**Kick-off: replacement cutter spindle for gear hobbing heads**

Gear shops running our hobbing machines need a spare cutter spindle that is delivered complete with its front bearings. It drives a shank hob in timed ratio with the work, so runout and slip become tooth errors. We expect 150 a year.

**Fixed by the machine (from the nose face)**
- The front labyrinth runs on a plain nose, 101 mm in diameter and 54 mm long.
- The head has a 140 H6 bore. Its cover and rear shoulder clamp the stationary parts between 54 and 396 mm. Everything further back must pass the shoulder's 126 mm opening.
- The drive gear's hub, with its own floating bearing, needs a 1:12 taper, 85 mm in diameter at 431 mm and 78 mm long. Behind it come a 77 mm land from 514 to 539 mm, an M76x3 thread ending at 566 mm, and a 72 mm tail.
- A hydraulic release pin, 40 mm across, pushes from behind with up to 25 kN over 6 mm. Its starting point is adjustable.
- The hob shank is 32 h6 x 60 mm, with a cross slot 12 H7 x 8 mm in its end.

**Targets**
- Torque 200 Nm, speed 3,000 rpm, radial force at the nose 8 kN.
- The hob stays held with oil pressure off, and does not shift against the shaft below 50 Nm.
- Runout at the nose's tool seat is 0.005 mm at most.
- Length is 660 mm at most. Mass is 60 kg at most, the limit of the fitter's hoist.
- Cutting oil and chips surround the nose. The head has no oil feed for the bearings.
- Worn tool-holding parts can be changed from the nose without disturbing the bearings.

We are a turning and grinding shop. Our boring bars hold size to about 230 mm deep, and these batches don't justify dies.

## Design

**What the hob asks for**

There are three load cases: 200 Nm through the hob's end slot, 8 kN sideways at the nose, and a grip that survives loss of oil pressure. The grip must also hold 50 Nm by friction, because any play at the slot would show in the teeth.

With friction of 0.1 on a 32 mm shank, 50 Nm needs 50 / (0.1 x 0.016) = 31 kN of radial force. A cone of 10 degrees a side turns that into a pull of 31.25 x tan(10 + 5.7 degrees) = 8.8 kN. Some of the friction also draws the hob back on to its seat, so I aim for about 15 kN.

**Choices that set the layout**

| Question | Taken | Rejected, and why |
|---|---|---|
| Bearing size in a 140 mm bore | 7018, 90 x 140 x 24 | 100 x 140 x 20: the 101 mm nose leaves a shoulder of only 0.5 mm |
| Number of bearings | Two tandem pairs, back to back | One bearing each way: the front one takes 8 x 165 / 114 = 11.6 kN, by the bearings' load centres, against 5.8 kN each in a pair |
| Place of the second pair | Near the nose, pair centres 60 mm apart | At the rear of the head's bore, 294 mm apart: a shaft 10 K warmer than the head grows 0.034 mm between them, against 0.007 mm, and loses preload |
| Source of pull | Disc springs nested in twos, 15 kN | Single discs give 7.5 kN. A coil spring of 12 mm wire in the same space reaches about 1,290 MPa at 15 kN |
| Place of the springs | In the shaft's rear bore | Behind the rear thread: 566 + 158 = 724 mm, over the 660 limit |
| Path of 200 Nm | Lug in the hob's slot | Friction alone needs about 35 kN of pull; the release pin has 25 |

**A short bearing group in a long bore**

The bearings occupy 54 to 162 mm, with a 12 mm spacer between the pairs. A stationary sleeve fills the head's bore to 396 mm. Inside it a turning tube carries the locknut's clamping force to the inner rings. The nut starts at 397 mm, 1 mm clear of the sleeve, and its 120 mm diameter passes the shoulder opening. The sleeve's 106.8 mm bore is smaller than the nut, so it cannot fall off in transit. The mass limit allows delivery with it fitted.

The bearings are a matched set, sealed and greased, with an estimated preload of 2 kN. Inner and outer spacers are ground to one width, because any difference would change that preload.

At the middle of the front pair the bending moment is 8 kN x 78 mm = 624 Nm. On a 90/60 mm section that is about 11 MPa, so stiffness and accuracy govern the shaft, not strength.

**Pulling the jaws shut, pushing them open**

Forty discs form twenty nested pairs. They are 142 mm long free and 132 mm fitted, and the rate is 1,500 N/mm, so they give 15 kN. They pull a rod, a draw head and a four-jaw collet rearward. The collet is ground to 32.1 mm open and closes on the shank after 0.28 mm, which leaves about 14.5 kN, less friction in the discs. At friction 0.1 this carries up to about 80 Nm, less what the draw-back uses.

With no hob in, the draw head meets a ledge after 1 mm, so the jaws are not crushed. For release the rod moves 4 mm forward and the springs rise to 21 kN. The rod's tip then meets the stop, which ends the stroke. The remaining 4 kN of the pin's push is small against the 64 kN of the stop's screws.

**Two paths for torque**

The stop stands on the floor of the front bore, 205 mm deep. Its lug is 11.98 mm wide and 7 mm high. At 200 Nm the flanks bear 3 x 200,000 / (2 x 5.5 x 14.8²) = 250 MPa. Two 8 mm dowels, 40 mm apart, take 5 kN each, or 100 MPa in shear.

Four M6 screws, tightened to 16 Nm, clamp the foot with an estimated 64 kN. At friction 0.12 and a 20 mm radius they hold about 150 Nm before the dowels' slip fit matters.

The draw head has to pass this fixed stop. Its bridge therefore slides in a fork in the stop's foot, which also keeps it from turning.

**Chips stop behind the leaves**

One O-ring sits round the collet's guide and one round the stop's stem, both behind the spring leaves. Oil that enters between the jaws can drain forward through the slits, but it has to pass a seal to reach the threads and springs.

**Pieces and how they are made**

| Piece | Material | Process and what it asks |
|---|---|---|
| Shaft | 20MnCr5 | Turned, case hardened except at threads, ground, balanced. Front bore 205 deep and rear bore 200 deep stay within the bar's reach; a 26 mm passage joins them |
| Inner and outer spacer | 100Cr6 | Turned from tube, hardened, ground to width together |
| Sleeve, spacer tube | C45 | Turned from tube, stress relieved, ground. Over 230 long, so bored from both ends |
| Locknut | 42CrMo4 | Turned; thread and thrust face in one chucking |
| Locking pads, 4 | Brass C360 | Sawn from rod, one mitre |
| Collet | Spring steel | Turned, slit, hardened, ground. Small webs tie the jaws until grinding is done |
| Stop | 42CrMo4 | Turned and milled; lug induction hardened, then ground |
| Draw head | 42CrMo4 | Turned and tapped; two flats milled |
| Pull rod | 42CrMo4 | Bright bar, threaded, hardened where the springs slide |
| Thrust washer, guide collar | 100Cr6 | Turned, hardened, ground |

Bearings, disc springs, O-rings, screws, dowels and the self-locking rod nut are bought.

**Built from both ends**

1. Screw the rod into the draw head and slide both in from the nose.
2. Fit dowels and O-ring to the stop. Pass its fork over the bridge, turn it until the dowels drop in, and tighten its screws to 16 Nm.
3. Fit the collet's O-ring and screw the collet on to its shoulder with 100 Nm.
4. From the rear add washer, springs, collar and rod nut.
5. Warm and seat the first bearing pair. Add both spacers and the second pair, then the tube, sleeve and locknut. A setting ring centres the outer spacer until the nut is tight.
6. Check runout, lock the nut with pads and screws, run in, and tighten those screws again.

**Check against the brief**

- Machine and hob interfaces: met, as nose, taper, land, thread and tail have the brief's sizes. A seated hob's shoulder stands 2 mm off the nose, and the lug clears the slot's floor by 1 mm.
- 200 Nm: met statically from hob to shaft, with 250 MPa on the lug against a yield of about 650. Fatigue at the lug's root is still to be worked out. The taper joint depends on how the hub's nut is tightened: to be tested.
- 8 kN: met for shaft strength, at 11 MPa. Bearing life and deflection at the nose are to be worked out.
- 3,000 rpm on grease: to be tested in the run-in.
- Held with oil off: met by the springs. No shift below 50 Nm: to be tested, as it rests on friction.
- Release within 25 kN and 6 mm: 21 kN, and 5 mm at most from the empty position. EN 16983 allows these discs 15% more force, so 24.2 kN, and friction between nested discs adds to it: to be tested, with the washer ground to suit each stack. The push also loads the rear bearing pair, whose static rating has to be checked.
- Runout 0.005 mm: to be tested on every spindle. Cone and bearing seat are ground to one axis, but P4 inner rings of this bore may alone run out by 0.005 mm. The cone must be finish-ground in its own bearings, or the rings be P2.
- Length: met, 600 mm of 660; collet and rod stay inside the shaft at both ends of travel. Mass: met, about 48 kg of 60.
- Oil and chips: seals to be tested.
- Change from the nose: met for collet, stop and O-rings. The springs come out at the rear, also without touching the bearings.
- 150 a year: not shown. No piece needs dies, but shop hours have yet to be costed.

Weak spots still open:
- The collet's key loads its thin leaves. I estimate 810 MPa at 100 Nm and yield near 160 Nm, so a torque wrench is essential. If loosening nears yield, the leaves must be thicker.
- Above the friction grip the hob can shift by the lug's play, 0.02 to 0.04 mm. The buyer has yet to say if that will do.
- A hob that misses the lug stands 9 mm off the nose and must be turned by hand. The jaws would still grip it, and nothing in the model detects that: a check has to be added.
- Grip and tolerances use an estimated 0.7 mm of the 1 mm overdraw, so the pull needs regular gauging. So does the travel left, as the grip goes at once when the draw head meets the ledge.

design.py (build123d, millimetres) builds the pieces and their assembly, and ends with product, the parts list, where each made piece names the folder of its shop programs. Its other words: bodies: what moves as one, the first standing still; joins: how the copies of a body hold; joints: a tree, each at 0 in the pose drawn; stops: copies that meet at the end of a range; followers: pushed along until they touch; springs: their two ends; order: each copy with the way it comes from, and how far; show: about six seconds of the product at work; stands: false if it is held, hung or bolted down; mounted: what a wall, door or bench holds; part_of: the larger machine; limbs: a latch, tab or flap that bends as part of its piece; yearly: how many are made in a year; spec: the ratings, loads, sizes and flows of such a product.

FILE: design.py
"""Cutter spindle of a gear hobbing machine, with a spring-drawn collet for 32 mm hob shanks."""

from math import cos, radians, sin, tan

from build123d import *


# Bearing stack: two tandem pairs, back to back
BEARING_BORE, BEARING_D, BEARING_W, BEARING_R = 90, 140, 24, 1.5  # ISO 15, 7018
INNER_RING_D, OUTER_RING_BORE = 106, 123
BALL_D, BALL_CIRCLE, BALLS = 15, 115, 20
NOSE_D, NOSE_L, NOSE_CHAMFER = 101, 54, 2
SPACER_W = 12
SPACER_BORE = BEARING_BORE + 0.05  # slides over the bearing seat
TUBE_RELIEF_D, TUBE_LAND = 91, 30  # the spacer tube bears on a land at each end
SLEEVE_D, SLEEVE_L, SLEEVE_CHAMFER = BEARING_D - 0.1, 234, 2  # the housing's bore centres sleeve and outer spacer
SLEEVE_BORE, SLEEVE_GAP = INNER_RING_D + 0.8, 1  # clear of the spacer tube and the nut
LEAD_IN, LEAD_IN_L = 0.6, 2.2  # 15 degrees
EDGE, CHAMFER = 0.5, 1
SPACER_Z = NOSE_L + 2 * BEARING_W
SLEEVE_Z = SPACER_Z + SPACER_W + 2 * BEARING_W
TUBE_L = SLEEVE_L + SLEEVE_GAP
NUT_Z = SLEEVE_Z + TUBE_L

# Shaft, outside; heights are from the nose face
LENGTH = 600
SEAT_D, SEAT_END = BEARING_BORE + 0.003, SLEEVE_Z + 9  # js4, for P4 rings
WAIST_D, PILOT_D, PILOT_Z, PILOT_END = 89, 89.98, 372, 391  # the pilot centres the spacer tube
NUT_THREAD, REAR_THREAD, SHAFT_PITCH = 90, 76, 3  # ISO 261, M90x3 and M76x3, drawn at their major diameters
THREAD_DEPTH = 2
UNDERCUT_W, UNDERCUT_DEPTH, SHOULDER_R = 3, 0.4, 0.8
# 1:12 on the diameter, for the drive gear's hub, on which the machine's floating rear bearing runs
TAPER_D, TAPER, TAPER_Z, TAPER_END = 85, 1 / 12, 431, 509
LAND_D, LAND_Z, LAND_END = 77, 514, 539
REAR_THREAD_Z, TAIL_Z, TAIL_D = 543, 566, 72
SHOULDERS = (TAPER_Z, TAPER_END, LAND_Z, LAND_END)  # rounded at their roots

# Shaft, inside
CONE_MOUTH, CONE_ANGLE = 76, 10
GUIDE_BORE, GUIDE_END, RECESS_D = 60, 132, 61
SPIGOT_D, LEDGE_Z, FLOOR_Z = 53, 199, 205  # the draw head meets the ledge, the stop stands on the floor
ROD_BORE, SPRING_BORE, SPRING_FLOOR = 26, 52, 400
TRACK_BORE, TRACK_Z = 53, 528  # the guide collar slides here
CONE_SLOPE = tan(radians(CONE_ANGLE))
CONE_END = (CONE_MOUTH - GUIDE_BORE) / 2 / CONE_SLOPE

# Locknut
NUT_D, NUT_H, NUT_FACE_D, NUT_BEVEL_H, NUT_CHAMFER = 120, 30, 111, 7, 1.5
SLOTS, SLOT_W, SLOT_L, SLOT_DEPTH, NOTCH_H = 8, 10, 22, 8, 12
NUT_TURN = 11
LOCKS, LOCK_CIRCLE, LOCK_TILT = 4, 107, 30
LOCK_THREAD, LOCK_CORE, LOCK_L, LOCK_SUNK, LOCK_TAPPED, LOCK_DRILLED = 6, 5, 6, 2, 10, 25
PAD_D = 4.8
PAD_L = (LOCK_CIRCLE - NUT_THREAD) / 2 / sin(radians(LOCK_TILT)) - LOCK_SUNK - LOCK_L

# The tool: a shank hob, 32 h6 x 60, with a cross slot 12 H7 x 8 in its end
SHANK_D, SHANK_L, SHANK_SLOT = 32, 60, 12
SHANK_OUT = 2  # between the nose and the shoulder of a seated hob

# Collet; heights are from its face. Drawn unbent, just touching its cone; empty it rests OVERDRAW further in
JAW_BORE, GRIP_L = SHANK_D + 0.1, 44  # open, with play for loading
STROKE, OVERDRAW = 4, 1  # forward to release, and back when no hob is in
CLAMP_DRAW = (JAW_BORE - SHANK_D) / 2 / CONE_SLOPE
COLLET_Z, COLLET_L, COLLET_BORE = 5, 143, 32.5
NECK_D, NECK_Z, NECK_END, COLLET_GUIDE_Z, COLLET_SHOULDER = 40.5, 47, 88, 102, 122
COLLET_GUIDE_D = GUIDE_BORE - 0.03  # sliding fit
COLLET_D = CONE_MOUTH - 2 * COLLET_Z * CONE_SLOPE
COLLET_THREAD, FINE_PITCH, RELIEF_W, RELIEF_DEPTH = 55, 1.5, 3, 1.15  # ISO 261, M55x1.5
JAWS, SLIT_W, LEAF_GAP = 4, 1, 14
KEY_HOLE, KEY_DEPTH, KEY_CIRCLE = 6, 8, 52  # for a four-pin key
JAW_CLOSING = 0.35  # degrees that the cone bends a jaw inward at most

# O-rings round collet and stop keep oil and chips from all that lies behind the leaves; ISO 3601 piston grooves
SEAL_CORD, SEAL_GROOVE_W = 3, 4
COLLET_SEAL, COLLET_SEAL_Z = 55, 107
STOP_SEAL, STOP_SEAL_Z = 27.5, 49

# Stop; heights are from the tip of its lug
STOP_D, LUG_W, LUG_H, LUG_CHAMFER = SHANK_D - 0.1, SHANK_SLOT - 0.02, 7, 1.5
ROOT_W, ROOT_DEPTH, ROOT_R = 4, 1.5, 1  # grooves sink the lug's root radii below the seat
FOOT_D, FOOT_L, FORK_W, FORK_L = SPIGOT_D - 0.02, 47, 26, 37
SCREW_D, SCREW_L, SCREW_HOLE, SCREW_CIRCLE, SCREW_SPREAD = 6, 60, 6.6, 43, 30
SCREW_CORE, SCREW_TAPPED, DOWEL_CORE, FLOOR_DRILLED, DRILL_POINT = 5, 16, 7.8, 20, 0.3
DOWEL_D, DOWEL_L, DOWEL_IN, DOWEL_CIRCLE = 8, 24, 14, 40
DOWEL_HOLE, DOWEL_DEPTH = DOWEL_D + 0.02, 16  # tight in the stop, a slip fit in the shaft
STOP_Z = SHANK_L - SHANK_OUT - LUG_H
STOP_L = FLOOR_Z - STOP_Z

# Draw head; heights are from its mouth
HEAD_Z = COLLET_Z + COLLET_SHOULDER
HEAD_D, HEAD_THREAD_L, HEAD_RELIEF_D = GUIDE_BORE - 0.2, 26, COLLET_THREAD + 0.3
BRIDGE_W, BRIDGE_H, HEAD_FLAT_L = FORK_W - 0.2, 24, 27
HEAD_L, HEAD_BORE = LEDGE_Z - OVERDRAW - HEAD_Z, COLLET_THREAD - FINE_PITCH

# Pull rod and springs
DISC_D, DISC_BORE, DISC_T, DISC_PAIRS = 50, 25.4, 3, 20  # EN 16983 A50, nested in twos
DISC_FREE_DISH, DISC_DISH = 1.1, 0.6  # 15 kN as fitted, 21 kN released
STACK_FREE, STACK_L = (DISC_PAIRS * (2 * DISC_T + dish) for dish in (DISC_FREE_DISH, DISC_DISH))
WASHER_D, WASHER_BORE, WASHER_H = SPRING_BORE - 0.2, 25.5, 8
COLLAR_D, COLLAR_BORE, COLLAR_H = TRACK_BORE - 0.06, 20.5, 18
ROD_D, ROD_SUNK = 24.8, 6
TIP_THREAD, ROD_THREAD = 16, 20  # ISO 261, M16x1.5 and M20x1.5
ROD_LEAD_IN, ROD_FLATS, ROD_FLAT_L, ROD_FLAT_Z = 0.8, 22, 16, 44  # lead-in for the discs, spanner flats
STACK_Z = SPRING_FLOOR + WASHER_H
COLLAR_Z = STACK_Z + STACK_L
ROD_Z = FLOOR_Z - FORK_L + STROKE  # released, the rod's tip meets the floor of the stop's fork
ROD_IN = HEAD_Z + HEAD_L - ROD_Z
ROD_L, ROD_SHOULDER = LENGTH - ROD_SUNK - ROD_Z, COLLAR_Z - ROD_Z

UP = (Align.CENTER, Align.CENTER, Align.MIN)
DOWN = (Align.CENTER, Align.CENTER, Align.MAX)
LOCK_PLACES = [
    Rot(Z=180 / SLOTS + 360 / LOCKS * k) * Pos(LOCK_CIRCLE / 2, 0, NUT_H) * Rot(Y=LOCK_TILT) for k in range(LOCKS)
]
SCREW_PLACES = [Rot(Z=side + turn) * Pos(Y=SCREW_CIRCLE / 2) for side in (0, 180) for turn in (-SCREW_SPREAD, SCREW_SPREAD)]
DOWEL_PLACES = [Pos(Y=side * DOWEL_CIRCLE / 2) for side in (1, -1)]


def shaft_outside():
    """(radius, height) from nose to tail."""
    nose, seat, waist, pilot, land, tail = (d / 2 for d in (NOSE_D, SEAT_D, WAIST_D, PILOT_D, LAND_D, TAIL_D))
    large, small = ((TAPER_D - run * TAPER) / 2 for run in (UNDERCUT_W, TAPER_END - EDGE - TAPER_Z))
    seat_root, taper_root = seat - UNDERCUT_DEPTH, TAPER_D / 2 - UNDERCUT_DEPTH
    crest, rear_crest = NUT_THREAD / 2, REAR_THREAD / 2
    root, rear_root = crest - THREAD_DEPTH, rear_crest - THREAD_DEPTH
    return [
        # nose
        (nose - NOSE_CHAMFER, 0), (nose, NOSE_CHAMFER), (nose, NOSE_L - EDGE), (nose - EDGE, NOSE_L), (seat, NOSE_L),
        # undercut and bearing seat
        (seat_root, NOSE_L + UNDERCUT_DEPTH), (seat_root, NOSE_L + UNDERCUT_W - CHAMFER),
        (seat, NOSE_L + UNDERCUT_W), (seat, SEAT_END),
        # waist and pilot
        (waist, SEAT_END + CHAMFER), (waist, PILOT_Z - CHAMFER), (pilot, PILOT_Z), (pilot, PILOT_END),
        # locknut thread and its relief
        (root, PILOT_END + THREAD_DEPTH), (root, NUT_Z), (crest, NUT_Z + THREAD_DEPTH),
        (crest, TAPER_Z - THREAD_DEPTH), (root, TAPER_Z),
        # drive taper
        (taper_root, TAPER_Z), (taper_root, TAPER_Z + UNDERCUT_W - CHAMFER), (large, TAPER_Z + UNDERCUT_W),
        (small, TAPER_END - EDGE), (small - EDGE, TAPER_END),
        # groove and land
        (rear_root, TAPER_END), (rear_root, LAND_Z), (land - EDGE, LAND_Z), (land, LAND_Z + EDGE),
        (land, LAND_END - EDGE), (land - EDGE, LAND_END),
        # rear thread and its relief
        (rear_root, LAND_END), (rear_root, REAR_THREAD_Z), (rear_crest, REAR_THREAD_Z + THREAD_DEPTH),
        (rear_crest, TAIL_Z - THREAD_DEPTH),
        # tail
        (tail, TAIL_Z), (tail, LENGTH - CHAMFER), (tail - CHAMFER, LENGTH),
    ]


def shaft_bores():
    """(radius, height) of the front and the rear bore, which the rod's passage joins"""
    guide, recess, spigot = (d / 2 for d in (GUIDE_BORE, RECESS_D, SPIGOT_D))
    passage, spring, track = (d / 2 for d in (ROD_BORE, SPRING_BORE, TRACK_BORE))
    front = [
        # cone, guide and room for the draw head
        (CONE_MOUTH / 2, 0), (guide, CONE_END), (guide, GUIDE_END), (recess, GUIDE_END + LEAD_IN_L),
        (recess, LEDGE_Z - EDGE), (recess - EDGE, LEDGE_Z),
        # seat of the stop, with its undercut
        (spigot + EDGE, LEDGE_Z), (spigot, LEDGE_Z + EDGE), (spigot, FLOOR_Z - 2 * CHAMFER),
        (spigot + UNDERCUT_DEPTH, FLOOR_Z - CHAMFER), (spigot + UNDERCUT_DEPTH, FLOOR_Z - UNDERCUT_DEPTH),
        (spigot, FLOOR_Z), (passage, FLOOR_Z),
    ]
    rear = [
        # spring room
        (passage, SPRING_FLOOR), (spring - UNDERCUT_DEPTH, SPRING_FLOOR), (spring, SPRING_FLOOR + UNDERCUT_DEPTH),
        (spring, TRACK_Z - CHAMFER),
        # the collar's track, with its undercut
        (track + UNDERCUT_DEPTH, TRACK_Z), (track + UNDERCUT_DEPTH, TRACK_Z + UNDERCUT_W - CHAMFER),
        (track, TRACK_Z + UNDERCUT_W), (track, LENGTH - CHAMFER), (track + CHAMFER, LENGTH),
    ]
    return front, rear


def make_shaft():
    front, rear = shaft_bores()
    with BuildPart() as shaft:
        with BuildSketch(Plane.XZ) as section:
            Polygon(*shaft_outside(), *reversed(front + rear), align=None)
            steps = [section.vertices().filter_by_position(Axis.Y, z - 0.1, z + 0.1) for z in SHOULDERS]
            fillet([step.sort_by(Axis.X)[0] for step in steps], SHOULDER_R)
        revolve()
        # holes for the stop's screws and dowels
        for places, core, d, depth in ((SCREW_PLACES, SCREW_CORE, SCREW_D, SCREW_TAPPED),
                                       (DOWEL_PLACES, DOWEL_CORE, DOWEL_HOLE, DOWEL_DEPTH)):
            with Locations((0, 0, FLOOR_Z)), Locations(places):
                Cylinder(core / 2, FLOOR_DRILLED, align=UP, mode=Mode.SUBTRACT)
                Cylinder(d / 2, depth, align=UP, mode=Mode.SUBTRACT)
                with Locations((0, 0, FLOOR_DRILLED)):
                    Cone(core / 2, 0, DRILL_POINT * core, align=UP, mode=Mode.SUBTRACT)
    return shaft.part


def ring(outside, bore, height):
    """A plain ring with all four edges broken."""
    with BuildPart() as part:
        with BuildSketch(Plane.XZ) as section:
            with Locations((bore / 2, 0)):
                Rectangle((outside - bore) / 2, height, align=Align.MIN)
            chamfer(section.vertices(), EDGE)
        revolve()
    return part.part


def sleeve_rim():
    """(radius, height) of the end that enters the housing first: a chamfer that runs out in a lead-in."""
    rim, knee = SLEEVE_D / 2, SLEEVE_L - SLEEVE_CHAMFER + LEAD_IN
    return [(rim - SLEEVE_CHAMFER, SLEEVE_L), (rim - LEAD_IN, knee), (rim, knee - LEAD_IN_L)]


def make_sleeve():
    with BuildPart() as sleeve:
        add(ring(SLEEVE_D, SLEEVE_BORE, SLEEVE_L))
        with BuildSketch(Plane.XZ):
            Polygon(*sleeve_rim(), (SLEEVE_D / 2, SLEEVE_L), align=None)
        revolve(mode=Mode.SUBTRACT)
    return sleeve.part


def make_outer_spacer():
    return ring(SLEEVE_D, SLEEVE_BORE, SPACER_W)


def make_inner_spacer():
    return ring(INNER_RING_D, SPACER_BORE, SPACER_W)


def make_spacer_tube():
    bore, relief, start, end = SPACER_BORE / 2, TUBE_RELIEF_D / 2, TUBE_LAND, TUBE_L - TUBE_LAND
    with BuildPart() as tube:
        add(ring(INNER_RING_D, SPACER_BORE, TUBE_L))
        with BuildSketch(Plane.XZ):
            Polygon((bore, start), (relief, start + LEAD_IN_L), (relief, end - LEAD_IN_L), (bore, end), align=None)
        revolve(mode=Mode.SUBTRACT)
    return tube.part


def make_thrust_washer():
    return ring(WASHER_D, WASHER_BORE, WASHER_H)


def make_guide_collar():
    return ring(COLLAR_D, COLLAR_BORE, COLLAR_H)


def make_locknut():
    with BuildPart() as pocket:
        Cylinder(SLOT_W / 2, SLOT_L, align=UP)
        Sphere(SLOT_W / 2)
        with BuildSketch(Plane.YZ):
            Rectangle(SLOT_W, SLOT_L, align=(Align.CENTER, Align.MIN))
            Circle(SLOT_W / 2)
        extrude(amount=SLOT_DEPTH)
    with BuildPart() as nut:
        rim, bore = NUT_D / 2, NUT_THREAD / 2
        with BuildSketch(Plane.XZ):
            Polygon((bore, EDGE), (bore + EDGE, 0), (NUT_FACE_D / 2, 0), (rim, NUT_BEVEL_H), (rim, NUT_H - NUT_CHAMFER),
                    (rim - NUT_CHAMFER, NUT_H), (bore + EDGE, NUT_H), (bore, NUT_H - EDGE), align=None)
        revolve()
        # round-ended spanner slots, notched through to the thread at the top
        with Locations((0, 0, NUT_H - SLOT_L + SLOT_W / 2)), PolarLocations(rim - SLOT_DEPTH + SLOT_W / 2, SLOTS):
            add(pocket.part, mode=Mode.SUBTRACT)
        with BuildSketch(Plane.XY.offset(NUT_H)), PolarLocations((rim + bore) / 2, SLOTS):
            Rectangle(NUT_D - NUT_THREAD, SLOT_W)
        extrude(amount=-NOTCH_H, mode=Mode.SUBTRACT)
        # slanted holes for the locking screws and their pads
        with Locations(LOCK_PLACES):
            Cylinder(LOCK_THREAD / 2, 2 * LOCK_TAPPED, mode=Mode.SUBTRACT)
            Cylinder(LOCK_CORE / 2, LOCK_DRILLED, align=DOWN, mode=Mode.SUBTRACT)
    return nut.part


def make_locking_pad():
    with BuildPart() as pad:
        Cylinder(PAD_D / 2, 2 * PAD_L, align=DOWN)
        split(bisect_by=Plane(Pos(Z=-PAD_L) * Rot(Y=90 - LOCK_TILT)))
    return pad.part


def seal_groove(rim, floor, z):
    """(radius, height) of an O-ring's groove."""
    start, end = z - SEAL_GROOVE_W / 2, z + SEAL_GROOVE_W / 2
    return [(rim, start), (floor, start), (floor, end), (rim, end)]


def make_collet():
    bore, relieved, neck, guide, crest = (d / 2 for d in (JAW_BORE, COLLET_BORE, NECK_D, COLLET_GUIDE_D, COLLET_THREAD))
    root, thread_z = crest - RELIEF_DEPTH, COLLET_SHOULDER + RELIEF_W
    with BuildPart() as collet:
        with BuildSketch(Plane.XZ):
            Polygon(
                # head
                (bore + CHAMFER, 0), (COLLET_D / 2 - CHAMFER, 0), (COLLET_D / 2 - CHAMFER * CONE_SLOPE, CHAMFER),
                (GUIDE_BORE / 2, CONE_END - COLLET_Z),
                # spring leaves and guide
                (neck, NECK_Z), (neck, NECK_END), (guide, COLLET_GUIDE_Z),
                *seal_groove(guide, COLLET_SEAL / 2, COLLET_SEAL_Z), (guide, COLLET_SHOULDER),
                # thread
                (root, COLLET_SHOULDER), (root, thread_z), (crest, thread_z), (crest, COLLET_L - CHAMFER),
                (crest - CHAMFER, COLLET_L),
                # bore, with a lead-in for the stop's O-ring
                (relieved + LEAD_IN, COLLET_L), (relieved, COLLET_L - LEAD_IN_L),
                (relieved, GRIP_L + CHAMFER), (bore, GRIP_L), (bore, CHAMFER),
                align=None)
        revolve()
        with Locations(Rot(X=180)), PolarLocations(KEY_CIRCLE / 2, JAWS, 180 / JAWS):
            Hole(KEY_HOLE / 2, KEY_DEPTH)
        for plane in (Plane.XZ, Plane.YZ):
            with BuildSketch(plane):
                Rectangle(SLIT_W, NECK_Z + LEAF_GAP, align=(Align.CENTER, Align.MIN))
                with Locations((0, (NECK_Z + NECK_END) / 2)):
                    SlotOverall(NECK_END - NECK_Z - 2 * CHAMFER, LEAF_GAP, rotation=90)
            extrude(amount=COLLET_D, both=True, mode=Mode.SUBTRACT)
    return collet.part


def make_stop():
    stem, foot, foot_z = STOP_D / 2, FOOT_D / 2, STOP_L - FOOT_L
    with BuildPart() as stop:
        with BuildSketch(Plane.XZ):
            Polygon((0, 0), (stem - EDGE, 0), (stem, EDGE), *seal_groove(stem, STOP_SEAL / 2, STOP_SEAL_Z), (stem, foot_z),
                    (foot, foot_z), (foot, STOP_L - EDGE), (foot - EDGE, STOP_L), (0, STOP_L), align=None)
        revolve()
        # cross drive: the lug enters the slot in the hob's shank, whose end seats on the faces beside it
        with BuildSketch(Plane.YZ):
            with Locations((LUG_W / 2, 0)):
                Rectangle(stem, LUG_H, align=Align.MIN)
                RectangleRounded(ROOT_W, LUG_H + ROOT_DEPTH, ROOT_R, align=Align.MIN)
                Polygon((-LUG_CHAMFER, 0), (0, 0), (0, LUG_CHAMFER), align=None)
            mirror(about=Plane.YZ)
        extrude(amount=STOP_D, both=True, mode=Mode.SUBTRACT)
        # the foot is forked over the draw head's bridge, and keeps it from turning
        with BuildSketch(Plane.YZ), Locations((0, STOP_L)):
            RectangleRounded(FORK_W, 2 * FORK_L, ROOT_R)
        extrude(amount=FOOT_D, both=True, mode=Mode.SUBTRACT)
        with Locations((0, 0, STOP_L)):
            with Locations(SCREW_PLACES):
                Hole(SCREW_HOLE / 2)
            with Locations(DOWEL_PLACES):
                Hole(DOWEL_D / 2, DOWEL_DEPTH)
    return stop.part


def make_draw_head():
    with BuildPart() as head:
        Cylinder(HEAD_D / 2, HEAD_L, align=UP)
        chamfer(head.edges().filter_by(GeomType.CIRCLE), EDGE)
        Hole(COLLET_THREAD / 2, HEAD_THREAD_L)
        Hole(HEAD_BORE / 2, HEAD_L - BRIDGE_H)
        Hole(TIP_THREAD / 2)
        with Locations((0, 0, HEAD_THREAD_L)):
            Cylinder(HEAD_RELIEF_D / 2, RELIEF_W, align=DOWN, mode=Mode.SUBTRACT)
        # two flats open the cup's bottom for the stop's feet, and leave a bridge for the rod
        with BuildSketch(Plane.YZ), Locations((0, HEAD_L)), GridLocations(BRIDGE_W + HEAD_D, 0, 2, 1):
            RectangleRounded(HEAD_D, 2 * HEAD_FLAT_L, ROOT_R)
        extrude(amount=HEAD_D, both=True, mode=Mode.SUBTRACT)
    return head.part


def make_pull_rod():
    with BuildPart() as rod:
        with Locations((0, 0, ROD_IN)):
            Cylinder(ROD_D / 2, ROD_SHOULDER - ROD_IN, align=UP)
            chamfer(rod.edges().filter_by(GeomType.CIRCLE), ROD_LEAD_IN)
            Cylinder(TIP_THREAD / 2, ROD_IN, align=DOWN)
            Cylinder(ROD_THREAD / 2, ROD_L - ROD_IN, align=UP)
        rims = rod.edges().filter_by(GeomType.CIRCLE).sort_by(Axis.Z)
        chamfer([rims[0], rims[-1]], CHAMFER)
        for d, z in ((TIP_THREAD, ROD_IN - RELIEF_W), (ROD_THREAD, ROD_SHOULDER)):
            with BuildSketch(Plane.XY.offset(z)):
                Circle(ROD_D / 2)
                Circle(d / 2 - RELIEF_DEPTH, mode=Mode.SUBTRACT)
            extrude(amount=RELIEF_W, mode=Mode.SUBTRACT)
        with Locations((0, 0, ROD_FLAT_Z)), GridLocations(ROD_FLATS + ROD_D, 0, 2, 1):
            Box(ROD_D, ROD_D, ROD_FLAT_L, mode=Mode.SUBTRACT)
    return rod.part


def make_bearing_inner():
    """Inner ring with the ball row, without its cage"""
    with BuildPart() as inner:
        add(ring(INNER_RING_D, BEARING_BORE, BEARING_W))
        with Locations((0, 0, BEARING_W / 2)), PolarLocations(BALL_CIRCLE / 2, BALLS):
            Sphere(BALL_D / 2)
    return inner.part


def make_bearing_outer():
    """Outer ring with its two gap seals; the thrust shoulder is at the top."""
    seal_sunk, seal_t, seal_gap, track_play, low_shoulder = 1, 1.5, 0.3, 0.03, 3
    with BuildPart() as outer:
        with BuildSketch(Plane.XZ) as section:
            with Locations((BEARING_D / 2, BEARING_W / 2)):
                Rectangle((BEARING_D - OUTER_RING_BORE) / 2, BEARING_W, align=(Align.MAX, Align.CENTER))
                fillet(section.vertices().group_by(Axis.X)[-1], BEARING_R)
            with Locations((OUTER_RING_BORE / 2, BEARING_W / 2)):
                with GridLocations(0, BEARING_W - 2 * seal_sunk - seal_t, 1, 2):
                    Rectangle((OUTER_RING_BORE - INNER_RING_D) / 2 - seal_gap, seal_t, align=(Align.MAX, Align.CENTER))
                Rectangle(low_shoulder, BEARING_W / 2 - seal_sunk - seal_t, align=(Align.MIN, Align.MAX), mode=Mode.SUBTRACT)
            with Locations((BALL_CIRCLE / 2, BEARING_W / 2)):
                Circle(BALL_D / 2 + track_play, mode=Mode.SUBTRACT)
        revolve()
    return outer.part


def make_disc_springs():
    """Forty loose discs in nested pairs, dished alternately, drawn as one piece"""
    pair, land = 2 * DISC_T, 0.5
    radii = (DISC_BORE / 2, DISC_BORE / 2 + land, DISC_D / 2 - land, DISC_D / 2)
    with BuildPart() as stack:
        with BuildSketch(Plane.XZ):
            for k in range(DISC_PAIRS):
                inside, outside = (0, DISC_DISH) if k % 2 else (DISC_DISH, 0)
                under = list(zip(radii, (inside, inside, outside, outside)))
                with Locations((0, k * (pair + DISC_DISH))):
                    Polygon(*under, *[(r, z + pair) for r, z in reversed(under)], align=None)
        revolve()
    return stack.part


def make_o_ring(bore):
    """Drawn round; the bore squeezes it by 17%"""
    with BuildPart() as seal:
        Torus((bore + SEAL_CORD) / 2, SEAL_CORD / 2)
    return seal.part


def make_rod_nut():
    flats, hexagon_h, insert_d, height = 30, 18, 28, 24
    with BuildPart() as nut:
        with BuildSketch():
            RegularPolygon(flats / 2, 6, major_radius=False)
        extrude(amount=hexagon_h)
        Cylinder(insert_d / 2, height, align=UP)
        fillet(nut.edges().sort_by(Axis.Z)[-1], 2)
        Hole(ROD_THREAD / 2)
    return nut.part


def make_stop_screw():
    head_d, head_h, key, key_depth = 10, 6, 5, 3.3
    with BuildPart() as screw:
        Cylinder(head_d / 2, head_h, align=UP)
        Cylinder(SCREW_D / 2, SCREW_L, align=DOWN)
        with BuildSketch(Plane.XY.offset(head_h)):
            RegularPolygon(key / 2, 6, major_radius=False)
        extrude(amount=-key_depth, mode=Mode.SUBTRACT)
    return screw.part


def make_dowel():
    with BuildPart() as dowel:
        Cylinder(DOWEL_D / 2, DOWEL_L, align=UP)
        chamfer(dowel.edges().filter_by(GeomType.CIRCLE), DOWEL_D / 10)
    return dowel.part


def make_locking_screw():
    key, key_depth = 3, 3
    with BuildPart() as screw:
        Cylinder(LOCK_THREAD / 2, LOCK_L, align=DOWN)
        chamfer(screw.edges().sort_by(Axis.Z)[0], 0.6)
        with BuildSketch():
            RegularPolygon(key / 2, 6, major_radius=False)
        extrude(amount=-key_depth, mode=Mode.SUBTRACT)
    return screw.part


BEARING_PLACES = [Pos(Z=NOSE_L), Pos(Z=NOSE_L + BEARING_W), Pos(Z=SLEEVE_Z - BEARING_W) * Rot(X=180), Pos(Z=SLEEVE_Z) * Rot(X=180)]
NUT_PLACE = Pos(Z=NUT_Z) * Rot(Z=NUT_TURN)

if __name__ == "__main__":
    inner, outer, pad, lock = make_bearing_inner(), make_bearing_outer(), make_locking_pad(), make_locking_screw()
    screw, dowel = make_stop_screw(), make_dowel()
    assembly = Compound(children=[
        Location() * make_shaft(),  # Shaft-1
        *[place * inner for place in BEARING_PLACES],  # Bearing inner
        *[place * outer for place in BEARING_PLACES],  # Bearing outer
        Location((0, 0, SPACER_Z)) * make_inner_spacer(),  # Inner spacer-1
        Location((0, 0, SPACER_Z)) * make_outer_spacer(),  # Outer spacer-1
        Location((0, 0, SLEEVE_Z)) * make_spacer_tube(),  # Spacer tube-1
        Location((0, 0, SLEEVE_Z)) * make_sleeve(),  # Sleeve-1
        NUT_PLACE * make_locknut(),  # Locknut-1
        *[NUT_PLACE * place * Pos(Z=-LOCK_SUNK - LOCK_L) * pad for place in LOCK_PLACES],  # Locking pad
        *[NUT_PLACE * place * Pos(Z=-LOCK_SUNK) * lock for place in LOCK_PLACES],  # Locking screw
        Location((0, 0, COLLET_Z)) * make_collet(),  # Collet-1
        Location((0, 0, COLLET_Z + COLLET_SEAL_Z)) * make_o_ring(COLLET_SEAL),  # Collet O-ring-1
        Location((0, 0, STOP_Z)) * make_stop(),  # Stop-1
        Location((0, 0, STOP_Z + STOP_SEAL_Z)) * make_o_ring(STOP_SEAL),  # Stop O-ring-1
        *[Pos(Z=FLOOR_Z - FOOT_L) * place * Rot(X=180) * screw for place in SCREW_PLACES],  # Stop screw
        *[Pos(Z=FLOOR_Z - DOWEL_IN) * place * dowel for place in DOWEL_PLACES],  # Dowel
        Location((0, 0, HEAD_Z)) * make_draw_head(),  # Draw head-1
        Location((0, 0, ROD_Z)) * make_pull_rod(),  # Pull rod-1
        Location((0, 0, SPRING_FLOOR)) * make_thrust_washer(),  # Thrust washer-1
        Location((0, 0, STACK_Z)) * make_disc_springs(),  # Disc springs-1
        Location((0, 0, COLLAR_Z)) * make_guide_collar(),  # Guide collar-1
        Location((0, 0, COLLAR_Z + COLLAR_H)) * make_rod_nut(),  # Rod nut-1
    ])


def thread(male, d, pitch, start, end):
    return {"male": male, "d": d, "pitch": pitch, "from": [0, 0, start], "to": [0, 0, end]}


def copies(name, count):
    return [f"{name}-{k + 1}" for k in range(count)]


def jaw_box(x, y):
    across, along = (sorted((side * SLIT_W / 4, side * CONE_MOUTH / 2)) for side in (x, y))
    return list(zip(across, along, (-1, JAW_ROOT_Z)))


def from_rear(*names, z):
    return {"put": list(names), "from": [0, 0, 1], "travel": LENGTH + 10 - z}


def from_nose(*names, z):
    return {"put": list(names), "from": [0, 0, -1], "travel": z + 10}


INNERS, OUTERS = (copies(name, len(BEARING_PLACES)) for name in ("Bearing inner", "Bearing outer"))
PADS, LOCK_SCREWS = copies("Locking pad", LOCKS), copies("Locking screw", LOCKS)
STOP_SCREWS, DOWELS = copies("Stop screw", len(SCREW_PLACES)), copies("Dowel", len(DOWEL_PLACES))
LOCK_WAYS = [list(Plane(NUT_PLACE * place).z_dir) for place in LOCK_PLACES]
JAW_SIDES = {"jaw 1": (1, 1), "jaw 2": (-1, 1), "jaw 3": (-1, -1), "jaw 4": (1, -1)}
JAW_ROOT_XY, JAW_ROOT_Z = (NECK_D + COLLET_BORE) / 4 * cos(radians(180 / JAWS)), NECK_END - LEAF_GAP
BEARING = "angular contact spindle bearing 7018, 90 x 140 x 24, 25 deg, P4, sealed and greased, matched set"

product = {
    "name": "Hobbing machine cutter spindle",
    "yearly": 150,
    "part_of": "gear hobbing machine",
    "stands": False,
    "mounted": [*OUTERS, "Outer spacer-1", "Sleeve-1"],
    "pieces": {
        "Shaft": {"folder": "shaft", "material": "case-hardening steel 20MnCr5", "finish": "ground steel",
                  "threads": [thread(True, NUT_THREAD, SHAFT_PITCH, NUT_Z, TAPER_Z),
                              thread(True, REAR_THREAD, SHAFT_PITCH, REAR_THREAD_Z, TAIL_Z)]},
        "Sleeve": {"folder": "sleeve", "material": "steel C45", "finish": "steel"},
        "Outer spacer": {"folder": "outer_spacer", "material": "bearing steel 100Cr6", "finish": "steel"},
        "Inner spacer": {"folder": "inner_spacer", "material": "bearing steel 100Cr6", "finish": "steel"},
        "Spacer tube": {"folder": "spacer_tube", "material": "steel C45", "finish": "steel"},
        "Locknut": {"folder": "locknut", "material": "alloy steel 42CrMo4", "finish": "blackened steel",
                    "threads": [thread(False, NUT_THREAD, SHAFT_PITCH, 0, NUT_H)]},
        "Locking pad": {"folder": "locking_pad", "material": "brass C360", "finish": "brass"},
        "Collet": {"folder": "collet", "material": "spring steel", "finish": "ground steel",  # 51CrV4 bar
                   "threads": [thread(True, COLLET_THREAD, FINE_PITCH, COLLET_SHOULDER + RELIEF_W, COLLET_L)]},
        "Stop": {"folder": "stop", "material": "alloy steel 42CrMo4", "finish": "ground steel"},
        "Draw head": {"folder": "draw_head", "material": "alloy steel 42CrMo4", "finish": "steel",
                      "threads": [thread(False, COLLET_THREAD, FINE_PITCH, 0, HEAD_THREAD_L),
                                  thread(False, TIP_THREAD, FINE_PITCH, HEAD_L - BRIDGE_H, HEAD_L)]},
        "Pull rod": {"folder": "pull_rod", "material": "alloy steel 42CrMo4", "finish": "steel",
                     "threads": [thread(True, TIP_THREAD, FINE_PITCH, 0, ROD_IN - RELIEF_W),
                                 thread(True, ROD_THREAD, FINE_PITCH, ROD_SHOULDER + RELIEF_W, ROD_L)]},
        "Thrust washer": {"folder": "thrust_washer", "material": "bearing steel 100Cr6", "finish": "steel"},
        "Guide collar": {"folder": "guide_collar", "material": "bearing steel 100Cr6", "finish": "steel"},
        "Bearing inner": {"bought": BEARING, "material": "bearing steel 100Cr6", "finish": "ground steel", "grams": 600},
        "Bearing outer": {"bought": BEARING, "material": "bearing steel 100Cr6", "finish": "ground steel", "grams": 550},
        "Disc springs": {"bought": "disc spring stack 15000 N, 1500 N/mm, of 40 discs EN 16983 A50 in nested pairs, "
                                   f"free length {STACK_FREE:.0f}, fitted {STACK_L:.0f}",
                         "material": "spring steel", "finish": "blackened steel", "grams": 1370},
        "Collet O-ring": {"bought": "ORING 55x3", "material": "rubber NBR"},
        "Stop O-ring": {"bought": "ORING 27.5x3", "material": "rubber NBR"},
        "Rod nut": {"bought": "ISO7040 M20x1.5"},  # with this fine pitch it is sold as ISO 10512
        "Stop screw": {"bought": "ISO4762 M6x60"},  # class 12.9
        "Dowel": {"bought": "ISO2338 8x24"},
        "Locking screw": {"bought": "ISO4026 M6x6"},
    },
    "bodies": {
        "outer rings": [*OUTERS, "Outer spacer-1", "Sleeve-1"],
        "shaft": ["Shaft-1", *INNERS, "Inner spacer-1", "Spacer tube-1", "Locknut-1", *PADS, *LOCK_SCREWS,
                  "Stop-1", "Stop O-ring-1", *STOP_SCREWS, *DOWELS, "Thrust washer-1", "Disc springs-1"],
        "drawbar": ["Draw head-1", "Pull rod-1", "Guide collar-1", "Rod nut-1", "Collet-1", "Collet O-ring-1"],
    },
    "joins": [
        *[[name, "Shaft-1", "press"] for name in INNERS],  # warmed and shrunk on
        *[[name, "Stop-1", "press"] for name in DOWELS],
    ],
    "joints": [
        {"name": "spindle", "type": "hinge", "on": "outer rings", "moves": "shaft", "at": [0, 0, SPACER_Z], "axis": [0, 0, 1]},
        {"name": "draw", "type": "slide", "on": "shaft", "moves": "drawbar", "at": [0, 0, HEAD_Z], "axis": [0, 0, 1],
         "range": [-STROKE, OVERDRAW]},
    ],
    "stops": [{"joint": "draw", "at": -STROKE, "between": ["Pull rod-1", "Stop-1"]},
              {"joint": "draw", "at": OVERDRAW, "between": ["Draw head-1", "Shaft-1"]}],
    "limbs": [{"name": name, "of": "Collet-1", "box": jaw_box(x, y),
               "at": [x * JAW_ROOT_XY, y * JAW_ROOT_XY, JAW_ROOT_Z], "axis": [y, -x, 0], "range": [-JAW_CLOSING, 0]}
              for name, (x, y) in JAW_SIDES.items()],
    "followers": [{"joint": name, "between": [name, "Shaft-1"], "toward": 1} for name in JAW_SIDES],
    "springs": [{"copy": "Disc springs-1", "from": ["shaft", [0, 0, STACK_Z]], "to": ["drawbar", [0, 0, COLLAR_Z]]}],
    "order": [
        {"put": ["Shaft-1"]},
        {"group": "rod", "steps": [{"put": ["Draw head-1"]},
                                   {"put": ["Pull rod-1"], "from": [0, 0, 1], "travel": 40}]},  # 140 Nm, thread locker
        from_nose("@rod", z=LENGTH),
        {"group": "stop", "steps": [{"put": ["Stop-1"]},
                                    {"put": DOWELS, "from": [0, 0, 1], "travel": DOWEL_L},
                                    from_nose("Stop O-ring-1", z=STOP_SEAL_Z)]},
        from_nose("@stop", z=FLOOR_Z + DOWEL_L),  # turned by its lug until the dowels drop in
        from_nose(*STOP_SCREWS, z=FLOOR_Z + SCREW_TAPPED),  # 16 Nm, feet and floor dry
        {"group": "collet", "steps": [{"put": ["Collet-1"]}, {"put": ["Collet O-ring-1"], "from": [0, 0, 1], "travel": 50}]},
        from_nose("@collet", z=COLLET_Z + COLLET_L),  # thread greased; 100 Nm on to its shoulder by the pin key
        from_rear("Thrust washer-1", z=SPRING_FLOOR),
        from_rear("Disc springs-1", z=STACK_Z),
        from_rear("Guide collar-1", z=COLLAR_Z),
        from_rear("Rod nut-1", z=COLLAR_Z),  # 100 Nm
        *[from_rear(*rings, z=NOSE_L) for rings in zip(INNERS[:2], OUTERS[:2])],
        from_rear("Inner spacer-1", z=SPACER_Z),
        from_rear("Outer spacer-1", z=SPACER_Z),  # a setting ring centres it on the bearings until the nut is tight
        *[from_rear(*rings, z=SPACER_Z) for rings in zip(INNERS[2:], OUTERS[2:])],
        from_rear("Spacer tube-1", z=SLEEVE_Z),
        from_rear("Sleeve-1", z=SLEEVE_Z),
        from_rear("Locknut-1", z=NUT_Z),
        # the pads bed into the thread; after the run-in their screws are tightened again, with thread locker
        *[{"put": [name], "from": way, "travel": 40} for names in (PADS, LOCK_SCREWS) for name, way in zip(names, LOCK_WAYS)],
    ],
    "show": [
        {"move": {"draw": -STROKE}, "seconds": 1},
        {"move": {"draw": CLAMP_DRAW}, "seconds": 1},
        {"move": {"spindle": 1080}, "seconds": 4, "steady": True},
    ],
    "spec": {
        "size": [BEARING_D, BEARING_D, LENGTH],
        "grams": 48000,
        "mates": [
            ["Collet-1", f"collet for a hob shank {SHANK_D} h6 x {SHANK_L} with cross slot", [0, 0, COLLET_Z], [0, 0, -1]],
            ["Shaft-1", "M76x3"],
            ["Bearing outer-1", "bearing 7018"],
        ],
        # the machine's release piston pushes the rod's end against the springs
        "work": [{"drive": "draw", "by": "fluid", "out": "draw", "travel": STROKE, "newtons": 21000, "rated": 25000}],
        "loads": [{"joint": "spindle", "newton_metres": 200},
                  {"on": "Stop-1", "newtons": 5000, "way": [0, 0, 1], "at": [0, 0, STOP_Z + LUG_H]},  # the jaws draw the hob back
                  {"on": "Shaft-1", "newtons": 8000, "way": [1, 0, 0], "at": [0, 0, COLLET_Z]}],  # through hob and collet
    },
}
